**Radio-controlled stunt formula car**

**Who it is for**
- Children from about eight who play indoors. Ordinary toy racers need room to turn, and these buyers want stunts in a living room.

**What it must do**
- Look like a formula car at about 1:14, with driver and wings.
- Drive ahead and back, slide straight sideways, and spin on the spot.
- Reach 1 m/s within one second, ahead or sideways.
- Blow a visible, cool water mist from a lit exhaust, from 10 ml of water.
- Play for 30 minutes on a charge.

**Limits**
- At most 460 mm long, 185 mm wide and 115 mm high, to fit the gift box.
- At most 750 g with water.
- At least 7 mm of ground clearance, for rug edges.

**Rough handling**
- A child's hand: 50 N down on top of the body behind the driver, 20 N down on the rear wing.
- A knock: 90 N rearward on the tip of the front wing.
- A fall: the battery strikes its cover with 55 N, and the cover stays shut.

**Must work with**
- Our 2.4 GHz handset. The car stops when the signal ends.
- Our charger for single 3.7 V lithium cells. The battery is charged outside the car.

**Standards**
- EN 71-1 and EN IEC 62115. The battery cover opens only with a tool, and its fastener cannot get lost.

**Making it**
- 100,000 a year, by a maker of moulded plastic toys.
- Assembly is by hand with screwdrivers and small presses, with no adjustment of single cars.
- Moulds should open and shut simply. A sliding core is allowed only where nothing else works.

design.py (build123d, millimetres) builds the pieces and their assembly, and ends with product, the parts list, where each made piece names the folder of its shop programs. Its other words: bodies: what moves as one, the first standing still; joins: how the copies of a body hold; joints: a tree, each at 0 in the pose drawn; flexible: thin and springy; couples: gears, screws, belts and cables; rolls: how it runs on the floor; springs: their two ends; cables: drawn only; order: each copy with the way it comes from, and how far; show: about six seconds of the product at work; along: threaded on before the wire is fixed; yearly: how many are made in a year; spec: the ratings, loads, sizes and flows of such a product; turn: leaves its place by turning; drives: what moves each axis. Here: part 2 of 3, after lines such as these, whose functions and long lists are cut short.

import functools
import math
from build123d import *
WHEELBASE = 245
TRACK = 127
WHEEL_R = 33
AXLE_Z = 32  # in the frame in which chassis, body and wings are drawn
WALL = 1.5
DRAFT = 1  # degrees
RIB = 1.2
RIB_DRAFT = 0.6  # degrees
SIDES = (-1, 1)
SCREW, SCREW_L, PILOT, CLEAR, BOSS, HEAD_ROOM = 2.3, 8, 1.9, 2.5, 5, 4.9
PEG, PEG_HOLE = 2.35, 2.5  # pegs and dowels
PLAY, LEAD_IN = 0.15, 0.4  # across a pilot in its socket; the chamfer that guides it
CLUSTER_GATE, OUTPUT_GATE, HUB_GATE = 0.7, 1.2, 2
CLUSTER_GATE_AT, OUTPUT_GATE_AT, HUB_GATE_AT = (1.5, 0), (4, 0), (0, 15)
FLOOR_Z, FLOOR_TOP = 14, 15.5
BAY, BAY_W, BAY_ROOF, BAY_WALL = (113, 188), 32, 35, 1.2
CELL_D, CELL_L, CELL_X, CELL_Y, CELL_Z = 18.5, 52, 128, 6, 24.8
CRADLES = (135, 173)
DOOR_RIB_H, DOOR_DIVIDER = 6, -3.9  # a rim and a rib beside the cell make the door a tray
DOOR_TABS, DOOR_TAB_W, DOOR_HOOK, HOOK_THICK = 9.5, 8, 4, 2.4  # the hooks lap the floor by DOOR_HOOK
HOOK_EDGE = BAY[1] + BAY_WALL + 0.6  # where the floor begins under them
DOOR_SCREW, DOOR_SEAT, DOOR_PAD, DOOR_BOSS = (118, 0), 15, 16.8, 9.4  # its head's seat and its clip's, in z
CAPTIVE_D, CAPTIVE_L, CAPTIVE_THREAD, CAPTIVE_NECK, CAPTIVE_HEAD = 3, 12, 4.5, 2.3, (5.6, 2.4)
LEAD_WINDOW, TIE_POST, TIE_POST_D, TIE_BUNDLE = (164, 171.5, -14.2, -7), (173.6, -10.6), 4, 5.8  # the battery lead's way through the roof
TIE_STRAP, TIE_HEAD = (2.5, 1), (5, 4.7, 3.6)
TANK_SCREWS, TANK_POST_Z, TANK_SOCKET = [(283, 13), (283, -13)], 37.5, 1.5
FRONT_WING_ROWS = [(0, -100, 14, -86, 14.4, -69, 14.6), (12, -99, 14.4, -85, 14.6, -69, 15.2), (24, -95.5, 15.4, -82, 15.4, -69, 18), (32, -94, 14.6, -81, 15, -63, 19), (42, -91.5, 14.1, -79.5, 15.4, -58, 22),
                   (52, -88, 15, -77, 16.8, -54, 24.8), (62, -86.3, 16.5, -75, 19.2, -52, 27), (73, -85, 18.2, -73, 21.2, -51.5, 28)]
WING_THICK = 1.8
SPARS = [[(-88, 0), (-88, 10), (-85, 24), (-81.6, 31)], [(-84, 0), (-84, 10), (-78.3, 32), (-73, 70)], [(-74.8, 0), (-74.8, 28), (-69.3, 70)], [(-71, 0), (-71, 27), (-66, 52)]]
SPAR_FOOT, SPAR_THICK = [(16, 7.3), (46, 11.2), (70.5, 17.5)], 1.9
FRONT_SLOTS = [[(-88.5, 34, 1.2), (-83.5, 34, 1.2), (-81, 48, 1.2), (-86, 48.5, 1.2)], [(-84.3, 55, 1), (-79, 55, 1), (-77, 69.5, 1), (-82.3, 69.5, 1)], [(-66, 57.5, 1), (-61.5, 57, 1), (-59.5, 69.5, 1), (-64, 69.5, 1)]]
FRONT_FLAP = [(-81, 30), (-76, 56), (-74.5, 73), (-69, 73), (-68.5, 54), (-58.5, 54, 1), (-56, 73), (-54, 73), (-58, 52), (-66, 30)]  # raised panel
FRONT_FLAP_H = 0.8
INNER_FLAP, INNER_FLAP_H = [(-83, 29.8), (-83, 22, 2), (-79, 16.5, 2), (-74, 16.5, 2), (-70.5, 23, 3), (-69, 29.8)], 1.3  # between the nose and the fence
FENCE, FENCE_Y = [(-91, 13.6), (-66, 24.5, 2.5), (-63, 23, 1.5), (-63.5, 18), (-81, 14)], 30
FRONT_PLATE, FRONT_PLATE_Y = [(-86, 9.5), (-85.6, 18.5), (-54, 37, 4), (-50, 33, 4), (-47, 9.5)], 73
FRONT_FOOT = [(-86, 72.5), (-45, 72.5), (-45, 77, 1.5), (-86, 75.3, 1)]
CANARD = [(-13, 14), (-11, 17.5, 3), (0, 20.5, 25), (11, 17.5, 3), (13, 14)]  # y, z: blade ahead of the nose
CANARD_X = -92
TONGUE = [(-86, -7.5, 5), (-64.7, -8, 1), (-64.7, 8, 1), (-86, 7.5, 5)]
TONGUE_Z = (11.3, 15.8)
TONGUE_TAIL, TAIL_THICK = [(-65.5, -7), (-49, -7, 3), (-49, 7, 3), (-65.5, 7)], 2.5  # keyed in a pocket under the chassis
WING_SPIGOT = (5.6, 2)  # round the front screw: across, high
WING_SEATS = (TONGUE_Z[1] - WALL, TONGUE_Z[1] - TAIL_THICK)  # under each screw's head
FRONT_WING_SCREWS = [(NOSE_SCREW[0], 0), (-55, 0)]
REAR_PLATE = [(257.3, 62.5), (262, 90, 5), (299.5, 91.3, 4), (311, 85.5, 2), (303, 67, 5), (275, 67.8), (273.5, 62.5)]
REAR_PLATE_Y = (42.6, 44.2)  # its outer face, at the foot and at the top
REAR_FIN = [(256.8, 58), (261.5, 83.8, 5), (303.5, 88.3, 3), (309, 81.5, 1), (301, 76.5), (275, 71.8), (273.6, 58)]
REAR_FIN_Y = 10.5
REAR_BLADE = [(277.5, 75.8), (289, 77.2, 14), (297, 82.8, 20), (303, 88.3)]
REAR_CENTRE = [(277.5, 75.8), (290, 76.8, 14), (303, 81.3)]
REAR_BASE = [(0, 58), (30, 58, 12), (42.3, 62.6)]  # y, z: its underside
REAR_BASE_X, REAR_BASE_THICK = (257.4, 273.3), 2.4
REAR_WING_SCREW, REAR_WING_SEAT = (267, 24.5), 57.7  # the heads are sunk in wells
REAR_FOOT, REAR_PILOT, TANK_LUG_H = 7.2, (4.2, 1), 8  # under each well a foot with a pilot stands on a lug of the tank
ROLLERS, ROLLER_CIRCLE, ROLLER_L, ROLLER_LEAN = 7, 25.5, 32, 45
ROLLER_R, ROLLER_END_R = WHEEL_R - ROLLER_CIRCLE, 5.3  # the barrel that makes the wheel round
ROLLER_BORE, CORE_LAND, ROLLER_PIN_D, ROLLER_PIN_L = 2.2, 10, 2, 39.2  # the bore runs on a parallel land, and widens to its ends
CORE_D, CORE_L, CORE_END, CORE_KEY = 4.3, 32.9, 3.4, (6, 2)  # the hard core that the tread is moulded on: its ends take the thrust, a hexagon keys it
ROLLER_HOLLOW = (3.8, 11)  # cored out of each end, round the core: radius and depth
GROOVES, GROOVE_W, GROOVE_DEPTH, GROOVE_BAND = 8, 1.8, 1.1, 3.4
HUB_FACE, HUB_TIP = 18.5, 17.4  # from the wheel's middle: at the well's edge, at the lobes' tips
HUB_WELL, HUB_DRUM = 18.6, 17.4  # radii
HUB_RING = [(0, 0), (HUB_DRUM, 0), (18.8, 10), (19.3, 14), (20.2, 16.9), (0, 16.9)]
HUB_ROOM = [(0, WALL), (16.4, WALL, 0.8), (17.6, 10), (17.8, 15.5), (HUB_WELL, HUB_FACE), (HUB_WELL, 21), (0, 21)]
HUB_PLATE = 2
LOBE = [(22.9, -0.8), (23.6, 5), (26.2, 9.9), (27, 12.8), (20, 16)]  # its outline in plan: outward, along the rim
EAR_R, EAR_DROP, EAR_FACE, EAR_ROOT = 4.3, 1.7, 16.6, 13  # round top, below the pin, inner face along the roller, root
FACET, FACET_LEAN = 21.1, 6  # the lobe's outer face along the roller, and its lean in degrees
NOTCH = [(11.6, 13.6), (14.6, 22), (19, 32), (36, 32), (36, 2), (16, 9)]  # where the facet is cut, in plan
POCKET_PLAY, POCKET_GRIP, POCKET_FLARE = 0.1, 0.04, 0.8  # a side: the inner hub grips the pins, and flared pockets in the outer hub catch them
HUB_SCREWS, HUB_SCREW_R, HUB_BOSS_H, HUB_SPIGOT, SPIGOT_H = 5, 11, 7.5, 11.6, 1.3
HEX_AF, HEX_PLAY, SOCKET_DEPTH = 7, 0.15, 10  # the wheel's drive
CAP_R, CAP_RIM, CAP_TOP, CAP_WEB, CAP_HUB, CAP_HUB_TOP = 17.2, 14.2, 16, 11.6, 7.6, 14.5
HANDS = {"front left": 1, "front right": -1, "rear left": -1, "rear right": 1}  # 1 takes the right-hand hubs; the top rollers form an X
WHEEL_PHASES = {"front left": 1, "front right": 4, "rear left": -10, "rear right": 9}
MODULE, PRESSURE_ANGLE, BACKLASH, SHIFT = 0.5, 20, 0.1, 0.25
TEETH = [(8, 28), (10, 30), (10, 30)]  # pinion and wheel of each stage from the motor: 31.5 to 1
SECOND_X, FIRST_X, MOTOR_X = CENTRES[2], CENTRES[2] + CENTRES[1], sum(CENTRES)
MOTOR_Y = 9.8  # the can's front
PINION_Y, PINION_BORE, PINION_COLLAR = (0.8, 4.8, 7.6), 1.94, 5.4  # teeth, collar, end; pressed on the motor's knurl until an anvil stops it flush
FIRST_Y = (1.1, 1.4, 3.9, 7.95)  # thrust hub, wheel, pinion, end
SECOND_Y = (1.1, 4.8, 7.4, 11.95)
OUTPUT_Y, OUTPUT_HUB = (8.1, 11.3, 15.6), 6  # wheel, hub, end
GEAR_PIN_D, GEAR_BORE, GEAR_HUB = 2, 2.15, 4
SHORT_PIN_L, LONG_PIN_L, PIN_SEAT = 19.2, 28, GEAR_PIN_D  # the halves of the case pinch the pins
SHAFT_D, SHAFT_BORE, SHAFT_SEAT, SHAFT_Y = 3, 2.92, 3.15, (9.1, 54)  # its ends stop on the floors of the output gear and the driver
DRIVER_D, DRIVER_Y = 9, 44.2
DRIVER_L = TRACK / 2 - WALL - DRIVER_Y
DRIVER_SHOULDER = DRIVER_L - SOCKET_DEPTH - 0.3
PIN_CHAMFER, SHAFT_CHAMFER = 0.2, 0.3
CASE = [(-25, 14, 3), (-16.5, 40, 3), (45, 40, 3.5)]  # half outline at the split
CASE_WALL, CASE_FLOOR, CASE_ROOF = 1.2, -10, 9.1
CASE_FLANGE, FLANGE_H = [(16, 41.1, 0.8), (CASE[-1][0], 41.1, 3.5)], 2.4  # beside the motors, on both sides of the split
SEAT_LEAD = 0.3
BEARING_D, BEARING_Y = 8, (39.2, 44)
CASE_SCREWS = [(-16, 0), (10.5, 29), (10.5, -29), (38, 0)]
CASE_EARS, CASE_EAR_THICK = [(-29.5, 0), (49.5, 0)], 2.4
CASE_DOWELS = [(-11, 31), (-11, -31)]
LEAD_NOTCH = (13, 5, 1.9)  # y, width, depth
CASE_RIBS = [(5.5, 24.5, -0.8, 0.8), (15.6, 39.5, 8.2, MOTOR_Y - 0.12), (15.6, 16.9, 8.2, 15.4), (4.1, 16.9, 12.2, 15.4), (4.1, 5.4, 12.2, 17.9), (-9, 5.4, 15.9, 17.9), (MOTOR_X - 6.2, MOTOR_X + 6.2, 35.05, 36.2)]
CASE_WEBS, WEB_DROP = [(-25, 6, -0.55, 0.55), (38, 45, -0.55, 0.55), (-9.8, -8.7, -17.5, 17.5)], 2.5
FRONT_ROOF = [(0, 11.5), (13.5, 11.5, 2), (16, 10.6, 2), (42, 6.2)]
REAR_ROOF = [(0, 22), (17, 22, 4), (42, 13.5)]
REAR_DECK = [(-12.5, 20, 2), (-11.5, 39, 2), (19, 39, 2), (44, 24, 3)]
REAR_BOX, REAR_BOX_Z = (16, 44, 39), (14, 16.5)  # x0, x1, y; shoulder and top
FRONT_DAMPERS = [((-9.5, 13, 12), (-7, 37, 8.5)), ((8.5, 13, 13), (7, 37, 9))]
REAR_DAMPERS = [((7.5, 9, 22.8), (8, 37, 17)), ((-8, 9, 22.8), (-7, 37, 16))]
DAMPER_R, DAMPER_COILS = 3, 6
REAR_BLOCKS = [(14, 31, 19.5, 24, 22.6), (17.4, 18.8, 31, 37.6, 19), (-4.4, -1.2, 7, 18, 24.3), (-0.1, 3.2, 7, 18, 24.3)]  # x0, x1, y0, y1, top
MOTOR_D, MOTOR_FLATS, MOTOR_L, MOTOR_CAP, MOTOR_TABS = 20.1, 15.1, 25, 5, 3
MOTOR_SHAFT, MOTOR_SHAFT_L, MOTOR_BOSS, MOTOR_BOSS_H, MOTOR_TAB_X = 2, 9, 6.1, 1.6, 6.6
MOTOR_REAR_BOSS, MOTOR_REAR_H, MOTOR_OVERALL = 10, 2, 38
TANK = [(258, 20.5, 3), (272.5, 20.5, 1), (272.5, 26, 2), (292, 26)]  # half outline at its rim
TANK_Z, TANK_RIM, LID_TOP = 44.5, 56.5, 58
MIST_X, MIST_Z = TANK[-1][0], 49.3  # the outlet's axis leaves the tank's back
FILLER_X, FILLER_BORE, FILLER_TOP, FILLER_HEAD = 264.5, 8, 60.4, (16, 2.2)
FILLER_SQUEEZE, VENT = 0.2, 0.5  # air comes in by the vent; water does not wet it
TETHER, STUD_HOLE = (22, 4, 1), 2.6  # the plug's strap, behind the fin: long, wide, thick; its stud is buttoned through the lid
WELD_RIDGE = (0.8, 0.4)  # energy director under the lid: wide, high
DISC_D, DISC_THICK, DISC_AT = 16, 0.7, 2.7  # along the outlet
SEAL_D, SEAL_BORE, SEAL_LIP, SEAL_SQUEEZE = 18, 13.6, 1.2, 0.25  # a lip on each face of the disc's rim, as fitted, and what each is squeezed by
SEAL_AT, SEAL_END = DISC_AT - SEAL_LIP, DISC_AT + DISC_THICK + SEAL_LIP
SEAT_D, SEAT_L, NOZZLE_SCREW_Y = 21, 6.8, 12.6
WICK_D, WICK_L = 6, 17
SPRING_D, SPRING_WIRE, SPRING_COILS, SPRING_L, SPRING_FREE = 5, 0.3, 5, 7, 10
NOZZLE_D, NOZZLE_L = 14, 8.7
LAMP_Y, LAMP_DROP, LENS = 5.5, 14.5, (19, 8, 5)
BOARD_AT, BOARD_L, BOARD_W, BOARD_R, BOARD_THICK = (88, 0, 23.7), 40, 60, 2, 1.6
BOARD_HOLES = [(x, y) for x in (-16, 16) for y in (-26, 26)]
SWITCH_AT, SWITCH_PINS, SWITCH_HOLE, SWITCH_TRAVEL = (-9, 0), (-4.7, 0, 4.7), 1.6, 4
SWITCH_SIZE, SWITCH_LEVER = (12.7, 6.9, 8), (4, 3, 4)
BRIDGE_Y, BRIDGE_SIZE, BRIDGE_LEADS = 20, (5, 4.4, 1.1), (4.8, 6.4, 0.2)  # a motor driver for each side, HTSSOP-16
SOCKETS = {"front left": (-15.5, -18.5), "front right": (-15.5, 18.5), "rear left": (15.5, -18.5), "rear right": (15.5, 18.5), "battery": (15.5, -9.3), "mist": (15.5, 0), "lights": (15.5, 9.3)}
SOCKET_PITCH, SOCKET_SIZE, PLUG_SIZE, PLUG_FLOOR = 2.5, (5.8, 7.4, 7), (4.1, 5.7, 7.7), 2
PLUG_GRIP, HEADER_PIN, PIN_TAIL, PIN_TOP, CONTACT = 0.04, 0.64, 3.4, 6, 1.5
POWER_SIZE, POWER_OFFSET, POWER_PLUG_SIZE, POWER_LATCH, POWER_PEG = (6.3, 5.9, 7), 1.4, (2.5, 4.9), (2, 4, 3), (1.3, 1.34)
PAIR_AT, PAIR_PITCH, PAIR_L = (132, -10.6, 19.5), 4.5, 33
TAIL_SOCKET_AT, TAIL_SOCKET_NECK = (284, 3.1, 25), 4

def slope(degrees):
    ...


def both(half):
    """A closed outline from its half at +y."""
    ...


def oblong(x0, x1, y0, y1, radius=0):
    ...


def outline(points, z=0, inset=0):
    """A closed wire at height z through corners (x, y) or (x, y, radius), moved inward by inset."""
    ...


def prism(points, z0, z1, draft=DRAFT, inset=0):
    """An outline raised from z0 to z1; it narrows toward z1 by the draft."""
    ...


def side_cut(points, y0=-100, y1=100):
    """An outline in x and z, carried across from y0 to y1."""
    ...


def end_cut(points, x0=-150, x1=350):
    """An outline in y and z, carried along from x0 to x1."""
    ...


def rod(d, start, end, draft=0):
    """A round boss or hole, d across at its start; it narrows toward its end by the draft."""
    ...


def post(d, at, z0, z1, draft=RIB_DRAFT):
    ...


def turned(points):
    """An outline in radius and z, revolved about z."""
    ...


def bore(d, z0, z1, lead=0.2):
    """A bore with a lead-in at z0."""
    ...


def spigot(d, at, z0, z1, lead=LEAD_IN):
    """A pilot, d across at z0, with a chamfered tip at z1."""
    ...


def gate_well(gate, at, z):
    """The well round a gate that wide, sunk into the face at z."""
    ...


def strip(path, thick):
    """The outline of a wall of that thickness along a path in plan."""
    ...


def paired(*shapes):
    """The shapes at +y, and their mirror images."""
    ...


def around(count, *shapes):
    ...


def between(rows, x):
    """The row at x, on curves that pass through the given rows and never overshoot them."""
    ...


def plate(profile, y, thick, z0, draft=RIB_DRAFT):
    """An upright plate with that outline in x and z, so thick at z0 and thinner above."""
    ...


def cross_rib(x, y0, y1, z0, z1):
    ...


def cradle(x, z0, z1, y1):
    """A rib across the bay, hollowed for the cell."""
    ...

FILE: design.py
def make_battery_door():
    """A ribbed tray. Two hooks go in over the floor, it swings shut, and a captive screw holds the other end."""
    x0, x1, side = BAY[0], BAY[1] - 0.4, BAY_W / 2 - 0.4
    root, top, tip, under = FLOOR_Z - 0.5, FLOOR_Z + DOOR_RIB_H, HOOK_EDGE + DOOR_HOOK, FLOOR_TOP + 0.15
    front = DOOR_SCREW[0] + DOOR_BOSS / 2 + 0.8
    hook = [(x1 - 1, under), (x1 - 0.9, under + HOOK_THICK), (tip - 0.1, under + HOOK_THICK), (tip, under + 0.6), (tip - 0.6, under)]
    with BuildPart() as door:
        add(prism(oblong(x0 - 2, x1 + 0.1, -BAY_W / 2 - 2, BAY_W / 2 + 2, 2), FLOOR_Z, FLOOR_Z - WALL, 3))
        add(prism(oblong(front, x1, -side, side, 1.7), root, top, RIB_DRAFT) - prism(oblong(front + 1.4, x1 - 2, 1.4 - side, side - 1.4, 0.6), root, top, -RIB_DRAFT))
        add(prism(oblong(front + 1, x1 - 1, DOOR_DIVIDER - 0.7, DOOR_DIVIDER + 0.7), root, top, RIB_DRAFT))
        add(paired(plate(hook, DOOR_TABS, DOOR_TAB_W, FLOOR_TOP)))
        add([cradle(x, root, CELL_Z - 5, side - 0.5) for x in CRADLES])
        add([cross_rib(x, 0.5 - side, DOOR_DIVIDER, root, FLOOR_Z + 2) for x in (PAIR_AT[0] - 1, PAIR_AT[0] + PAIR_L + 1)])  # end stops for the connector
        add(prism(both([(x0 + 0.6, DOOR_BOSS / 2, 4), (front + 0.7, DOOR_BOSS / 2)]), root, DOOR_PAD))
        add([post(CAPTIVE_HEAD[0] + 0.6, DOOR_SCREW, DOOR_SEAT, FLOOR_Z - WALL, -DRAFT), post(CAPTIVE_D + 0.3, DOOR_SCREW, FLOOR_Z, DOOR_PAD, 0)], mode=Mode.SUBTRACT)
    return door.part


# ---------------------------------------------------------------- wings

def wing_section(thick, y, x0, z0, x1, z1, x2, z2):
    top = [Vector(x0 + 0.15, y, z0), Vector(x1, y, z1), Vector(x2 - 0.15, y, z2)]
    under = [Vector(x, y, z - thick) for x, z in ((x2, z2), (x1, z1), (x0, z0))]
    return Wire([Edge.make_spline(top, parameters=[0, 1, 2.3]), Edge.make_line(top[-1], under[0]), Edge.make_spline(under, parameters=[0, 1.3, 2.3]), Edge.make_line(under[-1], top[0])])


def make_front_wing():
    rows = [(-y, *rest) for y, *rest in FRONT_WING_ROWS[:0:-1]] + FRONT_WING_ROWS
    plane, below = (Solid.make_loft([wing_section(thick, *between(rows, FRONT_PLATE_Y * k / 10)) for k in range(-10, 11)]) for thick in (WING_THICK, 16))
    _, x0, z0, _, _, x2, z2 = FRONT_WING_ROWS[-1]
    foot = FRONT_PLATE[0][1]
    with BuildPart() as end_plate:  # thickest where the main plane meets it
        kite = [(-0.6, 20), (-1, 0), (-0.65, -24), (1.3, -24), (0.7, 20)]
        add(Solid.make_loft([Wire.make_polygon([(x, FRONT_PLATE_Y + dy, z0 - 1.6 + (x - x0) * (z2 - z0) / (x2 - x0) + dz) for dy, dz in kite]) for x in (-90, -44)], True))
        add(side_cut(FRONT_PLATE), mode=Mode.INTERSECT)
        add(prism(FRONT_FOOT, foot, foot + WALL, 3))
    webs = [prism(strip([*((x, -y) for x, y in path[:0:-1]), *path[1:]], SPAR_THICK), 24, 6, RIB_DRAFT) for path in SPARS]
    edge = [*((-y, z) for y, z in SPAR_FOOT[::-1]), *SPAR_FOOT]
    with BuildPart() as pocket:
        add(prism(TONGUE, TONGUE_Z[0], TONGUE_Z[1] - WALL, DRAFT, WALL))
        add(webs, mode=Mode.SUBTRACT)
    with BuildPart() as spars:
        add(webs)
        add(end_cut([*edge, (edge[-1][0], 30), (edge[0][0], 30)]), mode=Mode.INTERSECT)
        add(below.moved(Pos(Z=0.3 - WING_THICK / 2)), mode=Mode.INTERSECT)
    with BuildPart() as wing:
        add(plane)
        add(paired(*(plane.moved(Pos(Z=high)) & prism(flap, 10, 32, 0, 0.1) for flap, high in ((FRONT_FLAP, FRONT_FLAP_H), (INNER_FLAP, INNER_FLAP_H)))))
        add(paired(*(prism(slot, 10, 30, -DRAFT, 0.1) for slot in FRONT_SLOTS)), mode=Mode.SUBTRACT)
        add(paired(end_plate.solid(), plate(FENCE, FENCE_Y, 1.8, 14, DRAFT)))
        add(end_cut(CANARD) & prism(oblong(CANARD_X - 0.8, CANARD_X + 0.8, -15, 15), 13, 22))
        add([*(prism(TONGUE, 13.3, z) for z in TONGUE_Z), prism(TONGUE_TAIL, WING_SEATS[1], TONGUE_Z[1], DRAFT, -0.04), spigot(WING_SPIGOT[0], FRONT_WING_SCREWS[0], TONGUE_Z[1], TONGUE_Z[1] + WING_SPIGOT[1])])
        add(spars.solids())
        add(pocket.solids(), mode=Mode.SUBTRACT)
        add([post(CLEAR, at, 10, 20, 0) for at in FRONT_WING_SCREWS], mode=Mode.SUBTRACT)
    return wing.part


def blade(top, y0, y1):
    """A rear wing blade with that top outline, from y0 to y1."""
    under = [(p[0] + (0.15 if k else -0.15), p[1] - WING_THICK, *p[2:]) for k, p in enumerate(top) if p[2:] or k in (0, len(top) - 1)]
    return side_cut(top + under[::-1], y0, y1)


def make_rear_wing():
    foot, top = REAR_PLATE[0][1], REAR_PLATE[2][1]
    y0, y1 = REAR_PLATE_Y
    x0, x1 = REAR_BASE_X
    lean = (y1 - y0) / (top - foot)
    outer = lambda z, inward=0: (y0 + (z - foot) * lean - inward, z)

    # Below a blade the walls draw back downward, and above it upward, as the mould's halves leave
    below = lambda line, corner: side_cut([(corner[0] + 8, 50), (corner[0] + 0.1, corner[1] - 0.1), *((x - 0.2, z - 1) for x, z, *_ in line), (315, line[-1][1] - 1), (315, 50)])
    inward, outward = (end_cut([(-y - 0.5, 50), (y + 0.5, 50), (y, 90), (-y, 90)]) for y in (REAR_FIN_Y - 0.85, outer(foot + 5, 1.75)[0]))
    with BuildPart() as fin:
        add(plate(REAR_FIN, REAR_FIN_Y, 2.3, REAR_BASE[0][1]))
        add([below(REAR_CENTRE, REAR_FIN[-2]) & inward, below(REAR_BLADE, REAR_FIN[-2]) & inward.moved(Pos(Y=2 * REAR_FIN_Y))], mode=Mode.SUBTRACT)
    with BuildPart() as end_plate:
        add(side_cut(REAR_PLATE) & end_cut([outer(55), outer(95), outer(95, 5), outer(55, 3)]))
        under = below(REAR_BLADE, REAR_PLATE[-2])
        add([end_cut([outer(55, 3), outer(95, 1.5), (30, 95), (30, 55)]) - under, under & outward], mode=Mode.SUBTRACT)
    with BuildPart() as wing:
        add(paired(end_plate.solid(), fin.solid()))
        add([*paired(blade(REAR_BLADE, REAR_FIN_Y, y0 + 0.3)), blade(REAR_CENTRE, -REAR_FIN_Y, REAR_FIN_Y)])
        base = [(-y, *rest) for y, *rest in REAR_BASE[:0:-1]] + REAR_BASE[1:]
        add(end_cut(base + [(y, z + REAR_BASE_THICK, *r) for y, z, *r in base[::-1]]) & prism(both([(x0, 29, 8), (x0 + 0.4, 44), (x1 - 1.6, 44), (x1, 29, 6)]), 57, 66))
        add(prism(oblong(x0 - 5, x1 + 5, -8.8, 8.8), 57, 62, -DRAFT), mode=Mode.SUBTRACT)  # clears the filler plug
        add(paired(post(REAR_FOOT, REAR_WING_SCREW, LID_TOP + 1, TANK_RIM, DRAFT), spigot(REAR_PILOT[0], REAR_WING_SCREW, TANK_RIM, TANK_RIM - REAR_PILOT[1], 0.3)))
        add(paired(post(HEAD_ROOM, REAR_WING_SCREW, REAR_WING_SEAT, 62, -DRAFT), post(CLEAR, REAR_WING_SCREW, 55, 62, 0)), mode=Mode.SUBTRACT)
    return wing.part


# ---------------------------------------------------------------- wheels

def roller_place(hand=1):
    """The first roller's place in its wheel; its own z is its axis."""
    return Location((ROLLER_CIRCLE, 0, 0), (-hand * ROLLER_LEAN, 0, 0))


def core_blank():
    """The roller's core without its bore."""
    (across, thick), end = CORE_KEY, CORE_L / 2
    with BuildPart() as half:
        add(turned([(0, 0), (CORE_D / 2, 0), (CORE_D / 2 - end * slope(RIB_DRAFT), end - LEAD_IN), (CORE_END / 2, end), (0, end)]))
        add(prism(hexagon(across), 0, thick / 2))
        mirror(about=Plane.XY)
    return half.part


def make_roller_core():
    with BuildPart() as core:
        add(core_blank())
        add([post(ROLLER_BORE, (0, 0), -CORE_LAND / 2, CORE_LAND / 2, 0), *(post(ROLLER_BORE, (0, 0), side * CORE_LAND / 2, side * CORE_L / 2, -RIB_DRAFT) for side in SIDES)], mode=Mode.SUBTRACT)
    return core.part


def make_roller():
    end = ROLLER_L / 2
    radius, deep = ROLLER_HOLLOW
    hollow = post(2 * radius, (0, 0), end, end - deep)
    with BuildPart() as groove:
        with BuildSketch(Plane.XY.offset(GROOVE_BAND / 2)):
            with Locations((ROLLER_R - GROOVE_DEPTH + 1.5, 0)):
                RectangleRounded(3, GROOVE_W, 0.4)
        extrude(amount=end, taper=-0.5)
        mirror(about=Plane.XY)
    with BuildPart() as roller:
        with BuildSketch(Plane.XZ):
            with BuildLine():
                ThreePointArc((ROLLER_END_R, -end), (ROLLER_R, 0), (ROLLER_END_R, end))
                Polyline((ROLLER_END_R, end), (0, end), (0, -end), (ROLLER_END_R, -end))
            make_face()
        revolve(axis=Axis.Z)
        fillet([e for e in roller.edges().filter_by(GeomType.CIRCLE) if abs(e.radius - ROLLER_END_R) < 0.01], 0.7)
        add([*around(GROOVES, *groove.solids()), hollow, hollow.mirror(Plane.XY), core_blank()], mode=Mode.SUBTRACT)
    return roller.part


def pin(d, length):
    with BuildPart() as wire:
        Cylinder(d / 2, length)
        chamfer(wire.edges().filter_by(GeomType.CIRCLE), PIN_CHAMFER)
    return wire.part


def make_roller_pin():
    return pin(ROLLER_PIN_D, ROLLER_PIN_L)


@functools.cache
def hub_star(play):
    """What the inner and outer hub share: the drum, and seven lobes with pockets that leave the roller pins that play."""
    place, pitch = roller_place(), 360 / ROLLERS
    fall = (HUB_FACE - HUB_TIP) / (WHEEL_R - HUB_WELL)
    cone = lambda r, drop=0: (r, HUB_FACE - (r - HUB_WELL) * fall - drop)
    star = [tuple(Vector(p).rotate(Axis.Z, pitch * k))[:2] for k in range(ROLLERS) for p in LOBE]
    facet = Location((0, 0, FACET), (0, FACET_LEAN, 0)) * Solid.make_box(40, 40, 20, Plane((-20, -20, 0)))
    rim = prism(star, 9, 21, 3, -0.2)
    with BuildPart() as ear:
        with BuildSketch(Plane.XY.offset(EAR_FACE)):
            with BuildLine():
                ThreePointArc((-EAR_DROP, -EAR_R), (EAR_R - EAR_DROP, 0), (-EAR_DROP, EAR_R))
                Polyline((-EAR_DROP, EAR_R), (2 - EAR_ROOT, EAR_R), (-EAR_ROOT, -EAR_R - 2.6), (-EAR_DROP, -EAR_R))
            make_face()
        extrude(amount=8)
        add(facet - place.inverse() * rim, mode=Mode.SUBTRACT)
        add(prism(oblong(-8, 6, -9.5, -0.5), EAR_FACE, EAR_FACE + 8, 0) & place.inverse() * rim)  # fills the lobe down to the ear
    with BuildPart() as notch:
        add(place * facet)
        add(prism(NOTCH, 5, 21, -4, 1), mode=Mode.INTERSECT)
    with BuildPart() as pocket:
        half, end = ROLLER_PIN_D / 2 + play, ROLLER_PIN_L / 2 + 2 * POCKET_PLAY
        corners = [(place * Location((0, y, z))).position for y, z in ((0, 12), (0, end), (half, end))]
        funnel = [(half, -1), (half, 1), (half + POCKET_FLARE, 2.7), (half + POCKET_FLARE, 20)]
        add(end_cut([*((p.Y, p.Z) for p in corners), (corners[2].Y + 0.6, 4), (corners[0].Y, 4)], ROLLER_CIRCLE - 3, ROLLER_CIRCLE + 3))
        add(place * prism(funnel + [(-x, y) for x, y in funnel[::-1]], 0, 30, 0), mode=Mode.INTERSECT)
        add(place * rod(2 * half, (0, 0, 12), (0, 0, end)))
    with BuildPart() as hub:
        add(rim & turned([cone(10), cone(40), cone(40, HUB_PLATE), cone(10, HUB_PLATE)]))
        add([turned(HUB_RING), *around(ROLLERS, place * ear.solid())])
        add(turned([cone(10), cone(40), (40, 30), (10, 30)]), mode=Mode.SUBTRACT)
        add(around(ROLLERS, notch.solid(), pocket.solid()), mode=Mode.SUBTRACT)
        add(turned(HUB_ROOM), mode=Mode.SUBTRACT)
    return hub.part


def hub_screws():
    return [tuple(p.position)[:2] for p in PolarLocations(HUB_SCREW_R, HUB_SCREWS).locations]


def outer_hub(hand):
    star = hub_star(POCKET_PLAY)
    with BuildPart() as hub:
        add(star if hand > 0 else star.mirror(Plane.XZ))
        add([post(BOSS + 0.2, at, WALL, HUB_BOSS_H) for at in hub_screws()])
        add([post(PILOT, at, 0, HUB_BOSS_H) for at in hub_screws()], mode=Mode.SUBTRACT)
        add([post(HUB_SPIGOT + 0.15, (0, 0), 0, WALL, 0), post(PEG_HOLE, (-HUB_SCREW_R, 0), 0, WALL, 0)], mode=Mode.SUBTRACT)
    return hub.part


def hexagon(across):
    return [tuple(p.position)[:2] for p in PolarLocations(across / math.sqrt(3), 6).locations]


def inner_hub(hand):
    star, mouth = hub_star(-POCKET_GRIP), WALL + SOCKET_DEPTH
    with BuildPart() as hub:
        add(star if hand > 0 else star.mirror(Plane.XZ))
        add(post(HEX_AF + 4.4, (0, 0), WALL, mouth))
        add(prism(hexagon(HEX_AF + HEX_PLAY), WALL, mouth, -RIB_DRAFT), mode=Mode.SUBTRACT)
        add(prism(hexagon(HEX_AF + HEX_PLAY + 1), mouth, mouth - 0.8, 35), mode=Mode.SUBTRACT)  # lead-in
        # spigot and peg locate the outer hub
        add(turned([(CAP_HUB / 2 + 0.1, 0), (HUB_SPIGOT / 2, 0), (HUB_SPIGOT / 2, 0.3 - SPIGOT_H), (HUB_SPIGOT / 2 - 0.3, -SPIGOT_H), (CAP_HUB / 2 + 0.1, -SPIGOT_H)]))
        add(post(PEG, (-HUB_SCREW_R, 0), 0, -SPIGOT_H, 3))
        add([post(CLEAR, at, 0, WALL, 0) for at in [(0, 0), *hub_screws()]], mode=Mode.SUBTRACT)
        add(gate_well(HUB_GATE, HUB_GATE_AT, 0).mirror(Plane.XZ), mode=Mode.SUBTRACT)  # faces the outer hub's gate
    return hub.part


def make_left_outer_hub():
    return outer_hub(-1)


def make_right_outer_hub():
    return outer_hub(1)


def make_left_inner_hub():
    return inner_hub(-1)


def make_right_inner_hub():
    return inner_hub(1)


def make_wheel_cap():
    web_top = CAP_WEB + RIB
    with BuildPart() as spoke:  # a forked spoke, and the arch between it and the next
        add([prism(strip([(3, side * 0.3), (CAP_RIM + 0.6, side * 1.7)], 1.1), CAP_WEB + 0.5, CAP_TOP, DRAFT) for side in SIDES])
        add(side_cut([(2, CAP_WEB), (16, CAP_WEB), (16, CAP_TOP - 0.3), (CAP_RIM, CAP_TOP - 0.3), (11, CAP_HUB_TOP), (2, CAP_HUB_TOP - 0.4)]), mode=Mode.INTERSECT)
    with BuildPart() as bow:
        with BuildSketch(Plane.XY.offset(CAP_WEB + 0.5)):
            with Locations((CAP_RIM - 0.4, 0)):
                Circle(3)
                Circle(2, mode=Mode.SUBTRACT)
        extrude(amount=2.6)
        Cylinder(CAP_RIM + 0.8, 40, mode=Mode.INTERSECT)
    with BuildPart() as cap:
        add(turned([(CLEAR / 2, 0), (CAP_HUB / 2 - 0.3, 0), (CAP_HUB / 2, 0.3), (CAP_HUB / 2 + 0.15, CAP_WEB), (CAP_RIM + 1.3, CAP_WEB), (CAP_RIM + 1.5, CAP_TOP - 2), (CAP_R, CAP_TOP - 2), (CAP_R - 0.1, CAP_TOP, 0.5), (CAP_RIM + 0.1, CAP_TOP, 0.5),
                    (CAP_RIM, web_top), (CAP_HUB / 2 + 0.15, web_top), (CAP_HUB / 2 + 0.1, CAP_HUB_TOP + 0.3, 0.3), (HEAD_ROOM / 2 + 0.15, CAP_HUB_TOP + 0.3), (HEAD_ROOM / 2, WALL), (CLEAR / 2, WALL)]))
        add(around(ROLLERS, spoke.solid(), bow.solid().rotate(Axis.Z, 180 / ROLLERS)))
    return cap.part


def make_hex_driver():
    """Stands on the face that runs against the gear case."""
    length, shoulder = DRIVER_L, DRIVER_SHOULDER
    with BuildPart() as driver:
        add(post(DRIVER_D, (0, 0), shoulder, 0))
        add(prism(hexagon(HEX_AF + 2 * (length - shoulder) * slope(RIB_DRAFT)), shoulder, length, RIB_DRAFT))
        chamfer(driver.faces().sort_by(Axis.Z)[-1].edges(), 0.4)
        add(turned([(0, 0), (SHAFT_BORE / 2 + 0.3, 0), (SHAFT_BORE / 2, 0.3), (SHAFT_BORE / 2, SHAFT_Y[1] - DRIVER_Y), (PILOT / 2 - 0.1, SHAFT_Y[1] - DRIVER_Y), (PILOT / 2, length), (0, length)]), mode=Mode.SUBTRACT)
    return driver.part


def wheel_place(name):
    side = -1 if name.endswith("left") else 1
    x = 0 if name.startswith("front") else WHEELBASE
    return Location((x, side * TRACK / 2, AXLE_Z), (0, WHEEL_PHASES[name], 0)) * Plane((0, 0, 0), x_dir=(0, 0, 1), z_dir=(0, side, 0)).location


def roller_places(name):
    return [wheel_place(name) * Rot(0, 0, 360 * k / ROLLERS) * roller_place(HANDS[name]) for k in range(ROLLERS)]


# ---------------------------------------------------------------- drive

def teeth(count, z0, z1):
    """A spur gear whose flanks are arcs through the involute. A wheel is shifted in, thinned by the backlash, and has a tooth on +x; a pinion is shifted out and has a gap there."""
    shift, angle = SHIFT if count < 17 else -SHIFT, math.radians(PRESSURE_ANGLE)
    pitch = MODULE * count / 2
    base, root, tip = pitch * math.cos(angle), pitch + MODULE * (shift - 1.25), pitch + MODULE * (shift + 1)
    involute = lambda r: math.tan(a := math.acos(min(base / r, 1))) - a
    half = lambda r: (MODULE * (math.pi / 2 + 2 * shift * math.tan(angle)) - BACKLASH * (shift < 0)) / (2 * pitch) + involute(pitch) - involute(r)
    start, edges = max(base, root), []
    for k in range(count):
        at = lambda r, side, k=k: Vector(r, 0, z0).rotate(Axis.Z, 360 * (k + (shift > 0) / 2) / count + side * math.degrees(half(r)))
        flank = [start, (start + tip) / 2, tip]
        edges += [Edge.make_three_point_arc(*(at(r, side) for r in flank)) for side in SIDES]
        edges += [Edge.make_line(at(root, side), at(start, side)) for side in SIDES if start > root]
        edges += [Edge.make_line(at(tip, -1), at(tip, 1)), Edge.make_line(at(root, 1), at(root, -1, k + 1))]
    return Solid.extrude(Face(Wire(edges)), (0, 0, z1 - z0))


def make_pinion():
    start, collar, end = PINION_Y
    with BuildPart() as gear:
        add([teeth(TEETH[0][0], start, collar), post(PINION_COLLAR, (0, 0), collar, end, DRAFT)])
        add(bore(PINION_BORE, end, start), mode=Mode.SUBTRACT)
    return gear.part


def cluster(stage, places):
    hub, wheel, pinion, end = places
    with BuildPart() as gear:
        add([post(GEAR_HUB, (0, 0), wheel, hub, DRAFT), teeth(TEETH[stage][1], wheel, pinion), teeth(TEETH[stage + 1][0], pinion, end)])
        add([bore(GEAR_BORE, hub, end), gate_well(CLUSTER_GATE, CLUSTER_GATE_AT, hub)], mode=Mode.SUBTRACT)
    return gear.part


def make_first_cluster():
    return cluster(0, FIRST_Y)


def make_second_cluster():
    return cluster(1, SECOND_Y)


def make_output_gear():
    wheel, hub, end = OUTPUT_Y
    with BuildPart() as gear:
        add([teeth(TEETH[2][1], wheel, hub), post(OUTPUT_HUB, (0, 0), hub, end, DRAFT)])
        add([bore(SHAFT_BORE, end, SHAFT_Y[0], SHAFT_CHAMFER), gate_well(OUTPUT_GATE, OUTPUT_GATE_AT, wheel)], mode=Mode.SUBTRACT)
    return gear.part


def make_short_gear_pin():
    return pin(GEAR_PIN_D, SHORT_PIN_L)


def make_long_gear_pin():
    return pin(GEAR_PIN_D, LONG_PIN_L)


def make_half_shaft():
    """Knurled under the output gear and the hexagon driver; the knurls are drawn plain."""
    with BuildPart() as shaft:
        add(post(SHAFT_D, (0, 0), *SHAFT_Y, 0))
        chamfer(shaft.edges().filter_by(GeomType.CIRCLE), SHAFT_CHAMFER)
    return shaft.part


def make_motor():
    with BuildPart() as motor:
        for inset, top, length in ((0, 0, MOTOR_L - MOTOR_CAP), (1, MOTOR_CAP - MOTOR_L, MOTOR_CAP)):
            with BuildSketch(Plane.XY.offset(top)):
                Circle((MOTOR_D - inset) / 2)
                Rectangle(MOTOR_D + 1, MOTOR_FLATS - inset, mode=Mode.INTERSECT)
            extrude(amount=-length)
        fillet(motor.faces().sort_by(Axis.Z)[-1].edges(), 0.9)
        add([post(MOTOR_BOSS, (0, 0), 0, MOTOR_BOSS_H, 0), post(MOTOR_REAR_BOSS, (0, 0), -MOTOR_L, -MOTOR_L - MOTOR_REAR_H, 0)])
        add(post(MOTOR_SHAFT + 0.04, (0, 0), -MOTOR_L - MOTOR_REAR_H, MOTOR_BOSS_H, 0), mode=Mode.SUBTRACT)
        with Locations(*((side * MOTOR_TAB_X, 0, -MOTOR_L - MOTOR_TABS / 2) for side in SIDES)):
            Box(0.4, 2, MOTOR_TABS)  # terminals
    return motor.part


def make_motor_shaft():
    with BuildPart() as shaft:
        add(post(MOTOR_SHAFT, (0, 0), MOTOR_SHAFT_L - MOTOR_OVERALL, MOTOR_SHAFT_L, 0))
        chamfer(shaft.edges().group_by(Axis.Z)[-1], 0.2)
    return shaft.part


def make_capacitor():
    """Lies behind the motor's rear bearing, beside the shaft, its leads on the terminals."""
    z, reach, aside = -MOTOR_L - MOTOR_TABS + 0.3, MOTOR_TAB_X - 0.2, 3.5
    with BuildPart() as disc:
        add([post(4, (0, aside), z - 0.9, z + 0.5, 0), *(rod(0.5, (side * 1.2, aside, z), (side * (reach + 0.3), 0.2, z)) for side in SIDES)])
        add(Solid.make_box(2 * reach, 20, 10, Plane((-reach, -10, z - 5))), mode=Mode.INTERSECT)
    return disc.part


def case_seats():
    """Half-round seats on the split for shafts, pins and motors, each with a lead-in, and a relief for the motor shaft's tail."""
    def across(d, x, y0, y1):
        r, c = d / 2, SEAT_LEAD
        return rod(d, (x, y0, 0), (x, y1, 0)) + side_cut([(x + r + c, 0), (x + r - c, 2 * c), (x - r + c, 2 * c), (x - r - c, 0), (x - r + c, -2 * c), (x + r - c, -2 * c)], y0, y1)

    tail = MOTOR_Y + MOTOR_OVERALL - MOTOR_SHAFT_L
    return [across(PIN_SEAT, FIRST_X, -MOTOR_Y - 0.5, MOTOR_Y + 0.5), across(PIN_SEAT, SECOND_X, -LONG_PIN_L / 2 - 0.2, LONG_PIN_L / 2 + 0.2),
            *paired(across(SHAFT_SEAT, 0, 12, 50), across(MOTOR_BOSS + 0.1, MOTOR_X, 7, 12), across(MOTOR_REAR_BOSS + 0.1, MOTOR_X, 33, 37), rod(MOTOR_SHAFT + 0.8, (MOTOR_X, 38, 0), (MOTOR_X, tail + 0.7, 0)))]


def case_ribs(z):
    return [prism(oblong(x0, x1, *sorted((side * y0, side * y1))), 0, z, -RIB_DRAFT) for x0, x1, y0, y1 in CASE_RIBS for side in (SIDES if y0 > 0 else (1,))]


def case_bearings(way):
    y0, y1 = BEARING_Y
    return paired(rod(BEARING_D + 0.3, (0, y0, 0), (0, y1, 0), 1.5) & prism(oblong(-6, 6, y0, y1), 0, way * 6))


def motor_pads(way):
    """Low ribs that bear on the motor's flats."""
    return paired(*(prism(oblong(MOTOR_X - 5, MOTOR_X + 5, y, y + RIB), way * (MOTOR_FLATS / 2 + 0.05), way * 25, -RIB_DRAFT) for y in (14, 26)))

def make_gear_case():
    y, wide, deep = LEAD_NOTCH
    floor = CASE_FLOOR + CASE_WALL
    outside = prism(both(CASE), 0, CASE_FLOOR, 3)
    with BuildPart() as inside:
        add([*case_ribs(CASE_FLOOR), *motor_pads(-1), *(post(HEAD_ROOM + 2.4, at, 0, CASE_FLOOR, -DRAFT) for at in CASE_SCREWS), *(post(BOSS, at, 0, CASE_FLOOR, -DRAFT) for at in CASE_DOWELS)])
        add([prism(oblong(*web), -WEB_DROP, CASE_FLOOR, -RIB_DRAFT) for web in CASE_WEBS])
        add(prism(both(CASE), 0, CASE_FLOOR + 0.5, 3, 0.5), mode=Mode.INTERSECT)
    with BuildPart() as case:
        add(outside)
        chamfer(case.faces().sort_by(Axis.Z)[0].edges(), 0.8)
        add(prism(both(CASE_FLANGE), 0, -FLANGE_H, 3))
        add(prism(both(CASE), 0, floor, 3, CASE_WALL), mode=Mode.SUBTRACT)
        add([*inside.solids(), *case_bearings(-1)])
        for x, _ in CASE_EARS:
            out = lambda near, far, half: oblong(*sorted(x + math.copysign(1, x) * d for d in (near, far)), -half, half)
            add([prism(out(-6.2, 3.5, 4), CASE_FLOOR, CASE_FLOOR + CASE_EAR_THICK), Solid.make_loft([outline(out(-5.4, -4.1, 4.1), CASE_FLOOR), outline(out(-5.4, -4.4, 4.3))], True)])
        add(case_seats(), mode=Mode.SUBTRACT)
        add([post(HEAD_ROOM + 0.1, at, -WALL, CASE_FLOOR, -DRAFT) for at in CASE_SCREWS], mode=Mode.SUBTRACT)
        add([post(CLEAR, at, 0, CASE_FLOOR, 0) for at in CASE_SCREWS + CASE_EARS], mode=Mode.SUBTRACT)
        add([post(PEG_HOLE, at, 0, floor) for at in CASE_DOWELS], mode=Mode.SUBTRACT)
        add(paired(prism(oblong(42, 47, y - wide / 2, y + wide / 2), 0, -deep, 3)), mode=Mode.SUBTRACT)
    return case.part


def roof(line, drop=0):
    """All that lies under a roof with that half outline in y and z."""
    half = [(y, z - drop, *r) for y, z, *r in line[1:]]
    return end_cut([(half[-1][0], -1), *half[::-1], *((-y, *rest) for y, *rest in half), (-half[-1][0], -1)])


def damper(start, end, wall=0):
    """A dummy coil-over damper in relief: a rod, a ribbed spring and a collar."""
    ribs = [(0.46 + 0.36 * k / (2 * DAMPER_COILS), DAMPER_R - 0.55 * (k % 2)) for k in range(2 * DAMPER_COILS + 1)]
    steps = [(0.12, 1.9), (0.46, 2.4), (0.9, 2.2)] if wall else [(0, 2), (0.4, 2.3), (0.42, DAMPER_R + 0.2), *ribs, (0.84, 2.3), (1, 2.2)]
    wires = []
    for t, r in steps:
        p, r = Vector(start) + (Vector(end) - Vector(start)) * t, r - wall
        lean = (p.Z - 2) * slope(2)
        left, right = p - Vector(r, 0, 0), p + Vector(r, 0, 0)
        foot = Wire.make_polygon([right, (right.X + lean, p.Y, 2), (left.X - lean, p.Y, 2), left], close=False)
        wires.append(Wire([Edge.make_three_point_arc(left, p + Vector(0, 0, r), right), *foot.edges()]))
    return Solid.make_loft(wires, True) & prism(oblong(-20, 20, start[1] + 0.1 + 3 * wall, end[1] - 0.1 - 2 * wall), 1, 30, 1.5)


def wishbone(line):
    """A dummy link between the dampers, with its bolt and the upright at the wheel."""
    height = lambda y: line[-2][1] + (y - line[-2][0]) * (line[-1][1] - line[-2][1]) / (line[-1][0] - line[-2][0])
    link = prism([(-4.5, 14, 1), (3.5, 14, 1), (2.6, 35, 1), (-2.6, 35, 1)], 3, 26, 2) & roof(line, -1.6)
    clamp = prism(oblong(-3.9, 3.7, 23, 31, 0.8), 3, 26, 1) & roof(line, -2.4)
    return [link, clamp, post(3.6, (0, 27), 3, height(27) + 3.7, 1), prism(oblong(-3, 3, 35.3, 38.6, 1), 3, height(37) + 4.5, 1.5)]


def gear_cover(shapes, ornaments, dampers):
    """shapes(wall) gives the solids of the cover's outside, or of the room in it."""
    with BuildPart() as reach:
        add([*shapes(0.5), *paired(*(damper(*d, 0.6) for d in dampers))])
    with BuildPart() as inside:
        add([*case_ribs(25), *motor_pads(1), *(post(BOSS, at, 0, 25, -RIB_DRAFT) for at in CASE_SCREWS), *(post(PEG + 1, at, 0, 25, -RIB_DRAFT) for at in CASE_DOWELS)])
        add(paired(prism(oblong(MOTOR_X - 6, MOTOR_X + 6, 35.5, 39), CASE_ROOF - CASE_WALL + 0.2, 25, -RIB_DRAFT)))  # ties the motor's rear wall to the side
        add(paired(prism(oblong(-2.8, 2.8, BEARING_Y[0] - 2, BEARING_Y[0] + 0.3), 0, 25, -RIB_DRAFT)))  # backs the wheel's bearing
        add(reach.part, mode=Mode.INTERSECT)
    with BuildPart() as cover:
        add([*shapes(0), prism(both(CASE_FLANGE), 0, FLANGE_H, 3), *paired(*ornaments, *(damper(*d) for d in dampers))])
        add([*shapes(CASE_WALL), *paired(*(damper(*d, 1.2) for d in dampers))], mode=Mode.SUBTRACT)
        add([*inside.solids(), *case_bearings(1), *(post(PEG, at, 0, -2.5, 2) for at in CASE_DOWELS)])
        add(case_seats(), mode=Mode.SUBTRACT)
        add([post(PILOT, at, 0, SCREW_L - WALL + 0.6) for at in CASE_SCREWS], mode=Mode.SUBTRACT)
    return cover.part


def cover_base(wall):
    """The sloping arms and the motor box that both covers have."""
    return [prism(both(CASE), 0, 14, 3, wall) & roof(FRONT_ROOF, wall) & side_cut([(-26 + wall * 1.4, -1), (-26 + wall * 1.4, 5.5), (-19, 13 - wall * 1.4), (24 - wall, 13), (24.5 - wall, -1)]),
            prism(both([(16, 40, 2), CASE[-1]]), 0, CASE_ROOF - wall, 3, wall)]


def make_front_gear_cover():
    return gear_cover(cover_base, wishbone(FRONT_ROOF), FRONT_DAMPERS)


def rear_cover_shapes(wall):
    x0, x1, y = REAR_BOX
    box = both([(x0, y, 2), (x1, y, 4)])
    shoulder, top = REAR_BOX_Z
    return [*cover_base(wall), prism(both(REAR_DECK), 1, 25, 3, wall) & roof(REAR_ROOF, wall * 1.05) & side_cut([(-20, 0), (-20, 24), (26, 24.5 - wall), (46, 16 - wall), (46, 0)]),
            prism(box, 1, shoulder - wall / 2, 3, wall), prism(box, shoulder - wall / 2, top - wall, 35, wall + (shoulder - wall / 2 - 1) * slope(3))]


def make_rear_gear_cover():
    x0, x1, y = REAR_BOX
    top = REAR_BOX_Z[1]
    fins = [prism(oblong(x0 + 5, x1 - 5, y0, y0 + 1.3), top - 0.5, top + 0.9, 5) for y0 in (30.5, 33.6)]
    louvres = [prism(oblong(x, x + 0.9, y - 1.5, y + 0.2), CASE_ROOF - 0.3, 13.8, 3) for x in range(x0 + 3, x0 + 13, 2)]
    pad = prism(oblong(24, 38, 20, 28, 1.5), 12, 20.2, 4)
    blocks = [prism(oblong(*plan), z, z - 5, -3) for *plan, z in REAR_BLOCKS]
    with BuildPart() as cover:
        add(gear_cover(rear_cover_shapes, [*wishbone(REAR_ROOF), *fins, *louvres, pad, *blocks], REAR_DAMPERS))
        add(paired(post(2.8, (34.5, 24.5), 21, 19.2, 3)), mode=Mode.SUBTRACT)
    return cover.part


UNITS = {"front": Location((0, 0, AXLE_Z)), "rear": Location((WHEELBASE, 0, AXLE_Z), (0, 0, 180))}


def shaft_place(name, x):
    """The frame of a shaft of that wheel's train, x from the axle; its z points to the wheel."""
    end, side = name.split()
    outward = (-1 if side == "left" else 1) * (1 if end == "front" else -1)
    return UNITS[end] * Plane((x, 0, 0), x_dir=(1, 0, 0), z_dir=(0, outward, 0)).location


def motor_place(name):
    return shaft_place(name, MOTOR_X) * Location((0, 0, MOTOR_Y), (180, 0, 0))


# ---------------------------------------------------------------- mist unit

OUTLET = Plane((MIST_X, 0, MIST_Z), x_dir=(0, 1, 0), z_dir=(1, 0, 0)).location  # its z points to the tail, its y up
SPRING_AT = DISC_AT - WICK_L - SPRING_L


def outlet_holes():
    """For the wick, and for the nozzle's screws."""
    return [post(WICK_D + 0.4, (0, 0), SEAT_L, -3), *(post(PILOT, (side * NOZZLE_SCREW_Y, 0), SEAT_L, -0.3) for side in SIDES)]


def make_tank():
    floor = TANK_Z + WALL
    stop = MIST_X + SPRING_AT
    x, y = REAR_WING_SCREW
    side, step = TANK[1][1] - 0.5, TANK[1][0] + 0.5
    rim = both([*TANK[:-1], (MIST_X + 3, TANK[-1][1])])
    with BuildPart() as seat:  # holds the seal and the disc
        add([post(SEAT_D, (0, 0), -0.3, SEAT_L, DRAFT), *(post(BOSS, (side * NOZZLE_SCREW_Y, 0), 0, SEAT_L, DRAFT) for side in SIDES)])
        add(end_cut([(-11, 0), (0, -0.25), (11, 0), (11, -1), (-11, -1)], -20, 20), mode=Mode.SUBTRACT)  # draft on its back
        add([post(SEAL_D + 0.1, (0, 0), SEAL_AT, SEAT_L, -RIB_DRAFT), post(SEAL_D + 0.2 + 2 * LEAD_IN, (0, 0), SEAT_L, SEAT_L - 1, 30)], mode=Mode.SUBTRACT)
        add(prism(oblong(-1.2, 1.2, -12, -8), SEAT_L, SEAL_END + 0.3, 3), mode=Mode.SUBTRACT)  # the disc's leads
    with BuildPart() as tank:
        add(prism(rim, TANK_RIM, TANK_Z))
        split(bisect_by=Plane.YZ.offset(MIST_X), keep=Keep.BOTTOM)
        add(prism(both(TANK), TANK_RIM, floor, DRAFT, WALL), mode=Mode.SUBTRACT)
        add([OUTLET * seat.solid(), *(post(BOSS, at, TANK_Z + 0.5, TANK_POST_Z) for at in TANK_SCREWS)])
        # a lug on each side, tied to two walls, carries the rear wing
        lug = [(x - 3.4, side), (x + 3.4, side), (x + 3.4, y - 0.9), (step, y - 0.9), (step, y + 0.9), (x + 3.4, y + 0.9), (x + 2.2, y + 3.4, 1), (x - 3.4, y + 3.4, 3)]
        add(paired(prism(lug, TANK_RIM, TANK_RIM - TANK_LUG_H, RIB_DRAFT)))
        add(paired(Pos(x, y) * bore(REAR_PILOT[0] + PLAY, TANK_RIM, TANK_RIM - REAR_PILOT[1]), post(PILOT, (x, y), TANK_RIM, TANK_RIM - TANK_LUG_H + 0.6)), mode=Mode.SUBTRACT)
        # channel for the wick and seat for its spring
        add([*paired(prism(oblong(stop - RIB, MIST_X - 7, WICK_D / 2 + 0.2, WICK_D / 2 + 0.2 + RIB), floor - 0.5, MIST_Z + 3, RIB_DRAFT)), prism(oblong(stop - RIB, stop + 0.04, -4, 4), floor - 0.5, MIST_Z + 3, RIB_DRAFT)])
        add([OUTLET * hole for hole in outlet_holes()], mode=Mode.SUBTRACT)
        add([post(PILOT, at, TANK_POST_Z, TANK_Z) for at in TANK_SCREWS], mode=Mode.SUBTRACT)
    return tank.part


def make_tank_lid():
    wide, high = WELD_RIDGE
    stud = (FILLER_X + TETHER[0], 0)
    with BuildPart() as lid:
        add(prism(both([*TANK[:-1], (MIST_X - 0.2, TANK[-1][1], 0.5)]), TANK_RIM, LID_TOP))
        add(prism(both(TANK), TANK_RIM, TANK_RIM - 1.2, 3, WALL + 0.1) - prism(both(TANK), TANK_RIM, TANK_RIM - 1.2, -3, WALL + 0.1 + RIB))  # tongue that locates it
        add(prism(both(TANK), TANK_RIM, TANK_RIM - high, 40, (WALL - wide) / 2) - prism(both(TANK), TANK_RIM, TANK_RIM - high, -40, (WALL + wide) / 2))  # ridge that melts into the tank's rim
        add(post(FILLER_BORE + 3, (FILLER_X, 0), LID_TOP, FILLER_TOP, DRAFT))
        add(prism(oblong(MIST_X + SPRING_AT, stud[0] - 3, -RIB / 2, RIB / 2), TANK_RIM, MIST_Z + WICK_D / 2 + 0.3, RIB_DRAFT))  # keeps spring and wick down
        add([Pos(X=FILLER_X) * bore(FILLER_BORE, FILLER_TOP, 54, 0.3), post(STUD_HOLE, stud, TANK_RIM, LID_TOP, 0)], mode=Mode.SUBTRACT)
    return lid.part


def make_filler_plug():
    """Stands with its head's underside on z = 0; the hollow stem is squeezed in the neck, and a strap keeps the plug on the lid."""
    (d, high), r = FILLER_HEAD, FILLER_BORE / 2 + FILLER_SQUEEZE
    (long, wide, thick), stem, lid, under = TETHER, STUD_HOLE / 2 + FILLER_SQUEEZE, LID_TOP - FILLER_TOP, TANK_RIM - FILLER_TOP
    with BuildPart() as plug:
        add(turned([(VENT / 2, high), (d / 2, high, 1), (d / 2, 0), (r, 0), (r, -3.4), (r - 0.6, -4.2), (r - 1.3, -4.2), (r - 1.4, 0), (1, 0)]))
        add(prism(oblong(d / 2 - 2, long, -wide / 2, wide / 2), 0, thick))
        add(Pos(X=long) * turned([(0, thick), (2.4, thick), (2.5, 0), (2.4, lid), (stem, lid), (stem, under), (stem + 0.4, under), (stem + 0.4, under - 0.4), (0.9, under - 1.8), (0, under - 1.8)]))
    return plug.part


def make_disc_seal():
    """A grommet: the disc floats in its groove. It is drawn as moulded, a little longer than its seat."""
    back, front, inner = SEAL_AT - SEAL_SQUEEZE, SEAL_END + SEAL_SQUEEZE, SEAL_BORE / 2
    with BuildPart() as seal:
        add(turned([(inner, back), (SEAL_D / 2, back), (SEAL_D / 2, front), (inner, front)]))
        add(post(DISC_D, (0, 0), DISC_AT, DISC_AT + DISC_THICK, 0), mode=Mode.SUBTRACT)
    return seal.part


def make_mist_disc():
    with BuildPart() as disc:
        add(post(DISC_D, (0, 0), DISC_AT, DISC_AT + DISC_THICK, 0))
    return disc.part


def make_wick():
    with BuildPart() as wick:
        add(post(WICK_D, (0, 0), DISC_AT - WICK_L, DISC_AT, 0))
    return wick.part


def make_wick_spring():
    with BuildPart() as spring:
        add(post(SPRING_D, (0, 0), 0, SPRING_L, 0))
        add(post(SPRING_D - 2 * SPRING_WIRE, (0, 0), 0, SPRING_L, 0), mode=Mode.SUBTRACT)
    return spring.part


def lens_outline():
    return oblong(-LENS[0] / 2, LENS[0] / 2, -LAMP_DROP - LENS[1] / 2, -LAMP_DROP + LENS[1] / 2, 3.5)


def make_nozzle():
    face, press, r = SEAT_L + WALL, SEAL_END, NOZZLE_D / 2
    flange = [(-10, -LAMP_DROP - 4.5, 3), (10, -LAMP_DROP - 4.5, 3), (NOZZLE_SCREW_Y + 4.5, 0, 5), (7, SEAT_D / 2, 8), (-7, SEAT_D / 2, 8), (-NOZZLE_SCREW_Y - 4.5, 0, 5)]
    with BuildPart() as nozzle:
        add([prism(flange, SEAT_L, face, 3), prism(lens_outline(), face, face + 0.8, 0, RIB + 0.05)])
        add([spigot(SEAL_D, (0, 0), SEAT_L, press, 0.3), post(NOZZLE_D, (0, 0), face, face + NOZZLE_L, 4)])
        add(turned([(0, press), (SEAL_BORE / 2, press), (SEAL_BORE / 2 - 0.1, SEAT_L - 0.2), (r - WALL, face - 0.6), (r - WALL - 0.04, face), (r - WALL - NOZZLE_L * slope(4), face + NOZZLE_L), (0, face + NOZZLE_L)]), mode=Mode.SUBTRACT)
        add(prism(oblong(-1.2, 1.2, -10, -5), press, SEAT_L - 0.3, 3), mode=Mode.SUBTRACT)  # the disc's leads
        add([post(d, (side * y, -drop), 0, 10, 0) for side in SIDES for d, y, drop in ((CLEAR, NOZZLE_SCREW_Y, 0), (3.15, LAMP_Y, LAMP_DROP))], mode=Mode.SUBTRACT)
    return nozzle.part


def make_lens():
    face = SEAT_L + WALL
    with BuildPart() as lens:
        add(prism(lens_outline(), face, face + LENS[2]))
        fillet(lens.faces().sort_by(Axis.Z)[-1].edges(), 1.2)
        add(prism(lens_outline(), face, face + LENS[2] - RIB, DRAFT, RIB), mode=Mode.SUBTRACT)
    return lens.part


def make_lamp():
    """LED 3."""
    with BuildPart() as lamp:
        add(turned([(0, 0), (1.9, 0), (1.9, 1), (1.5, 1), (1.5, 5.16, 1.4), (0, 5.16)]))
        with Locations((0, 0, -2)):
            Box(3, 0.5, 4)
    return lamp.part


# ---------------------------------------------------------------- electrics and screws

BOARD = Pos(BOARD_AT)
SWITCH = BOARD * Location((*SWITCH_AT, 0), (180, 0, 0))  # hangs under the board
SOCKET_PLACES = {name: BOARD * Pos(*at, BOARD_THICK) for name, at in SOCKETS.items()}
LOAD_SOCKETS = [SOCKET_PLACES[name] for name in SOCKETS if name != "battery"]
POWER_SOCKET = SOCKET_PLACES["battery"]
TAIL_SIDES = {"mist": -1, "lights": 1}
TAIL_SOCKETS = {name: Location((TAIL_SOCKET_AT[0], side * TAIL_SOCKET_AT[1], TAIL_SOCKET_AT[2]), (0, 0, 90)) for name, side in TAIL_SIDES.items()}
CELL = Location((CELL_X, CELL_Y, CELL_Z), (0, 90, 0))
PAIR = Location(PAIR_AT, (0, 90, 0))  # its z points to the tail
TIE = Pos(TIE_POST[0] + (TIE_POST_D - TIE_BUNDLE) / 2, TIE_POST[1], BAY_ROOF + BAY_WALL + TIE_HEAD[1] / 2)
LAMPS = [OUTLET * Location((side * LAMP_Y, -LAMP_DROP, SEAT_L - 1), (0, 0, 90)) for side in SIDES]


def make_main_board():
    with BuildPart() as board:
        with BuildSketch():
            RectangleRounded(BOARD_L, BOARD_W, BOARD_R)
            with Locations(*BOARD_HOLES):
                Circle(2.7 / 2, mode=Mode.SUBTRACT)
            with Locations(*((SWITCH_AT[0] + x, SWITCH_AT[1]) for x in SWITCH_PINS)):
                Circle(SWITCH_HOLE / 2, mode=Mode.SUBTRACT)
            for name, (x, y) in SOCKETS.items():
                with Locations(*((x, y + side * SOCKET_PITCH / 2) for side in SIDES)):
                    Circle((1.2 if name == "battery" else 1) / 2, mode=Mode.SUBTRACT)
            with Locations((SOCKETS["battery"][0] + POWER_PEG[1], SOCKETS["battery"][1])):
                Circle(POWER_PEG[0] / 2, mode=Mode.SUBTRACT)
        extrude(amount=BOARD_THICK)
    return board.part


def block(size, z, x=0):
    return Solid.make_box(*size, Plane((x - size[0] / 2, -size[1] / 2, z)))


def make_switch():
    length, width, height = SWITCH_SIZE
    with BuildPart() as body:
        add([block((length - 0.4, width - 0.4, height), 0), block((length, width, height - 0.8), 0.8), *(block((1.2, 0.4, 4), -3.2, x) for x in SWITCH_PINS)])
        add(block((SWITCH_LEVER[0] + SWITCH_TRAVEL + 0.2, SWITCH_LEVER[1] + 0.2, 2), height - 1), mode=Mode.SUBTRACT)
    return body.part


def make_switch_lever():
    """Drawn switched on."""
    with BuildPart() as lever:
        add(block((*SWITCH_LEVER[:2], SWITCH_LEVER[2] + 0.95), SWITCH_SIZE[2] - 0.95, -SWITCH_TRAVEL / 2))
    return lever.part


def make_motor_driver():
    with BuildPart() as chip:
        add([block(BRIDGE_SIZE, 0), block(BRIDGE_LEADS, 0)])
    return chip.part


def plug_key(play=0):
    return block((1.2, 1 + play, PLUG_SIZE[2] - 2), PLUG_FLOOR, PLUG_SIZE[0] / 2 + 0.2 + play)


POLES = [Pos(Y=side * SOCKET_PITCH / 2) for side in SIDES]


def gripping(x, y, z=PLUG_FLOOR):
    """The hole that grips a plug, pin or contact of that section."""
    return block((x - PLUG_GRIP, y - PLUG_GRIP, PLUG_SIZE[2]), z)


def make_socket():
    with BuildPart() as socket:
        add([block(SOCKET_SIZE, 0), *(pole * block((HEADER_PIN, HEADER_PIN, PIN_TAIL), -PIN_TAIL) for pole in POLES)])
        add([gripping(*PLUG_SIZE[:2]), plug_key(0.1)], mode=Mode.SUBTRACT)
    return socket.part


def make_tail_socket():
    with BuildPart() as socket:
        add([block(SOCKET_SIZE, 0), block((*PLUG_SIZE[:2], TAIL_SOCKET_NECK), -TAIL_SOCKET_NECK)])
        add([gripping(*PLUG_SIZE[:2]), plug_key(0.1)], mode=Mode.SUBTRACT)
    return socket.part


def make_plug():
    with BuildPart() as plug:
        add([block(PLUG_SIZE, PLUG_FLOOR), plug_key(), block((PLUG_SIZE[0] + 0.8, PLUG_SIZE[1] + 1.4, 0.9), PLUG_FLOOR + PLUG_SIZE[2] - 0.9)])
    return plug.part


def make_power_pin():
    with BuildPart() as header_pin:
        add(block((HEADER_PIN, HEADER_PIN, PIN_TAIL + PIN_TOP), -PIN_TAIL))
    return header_pin.part
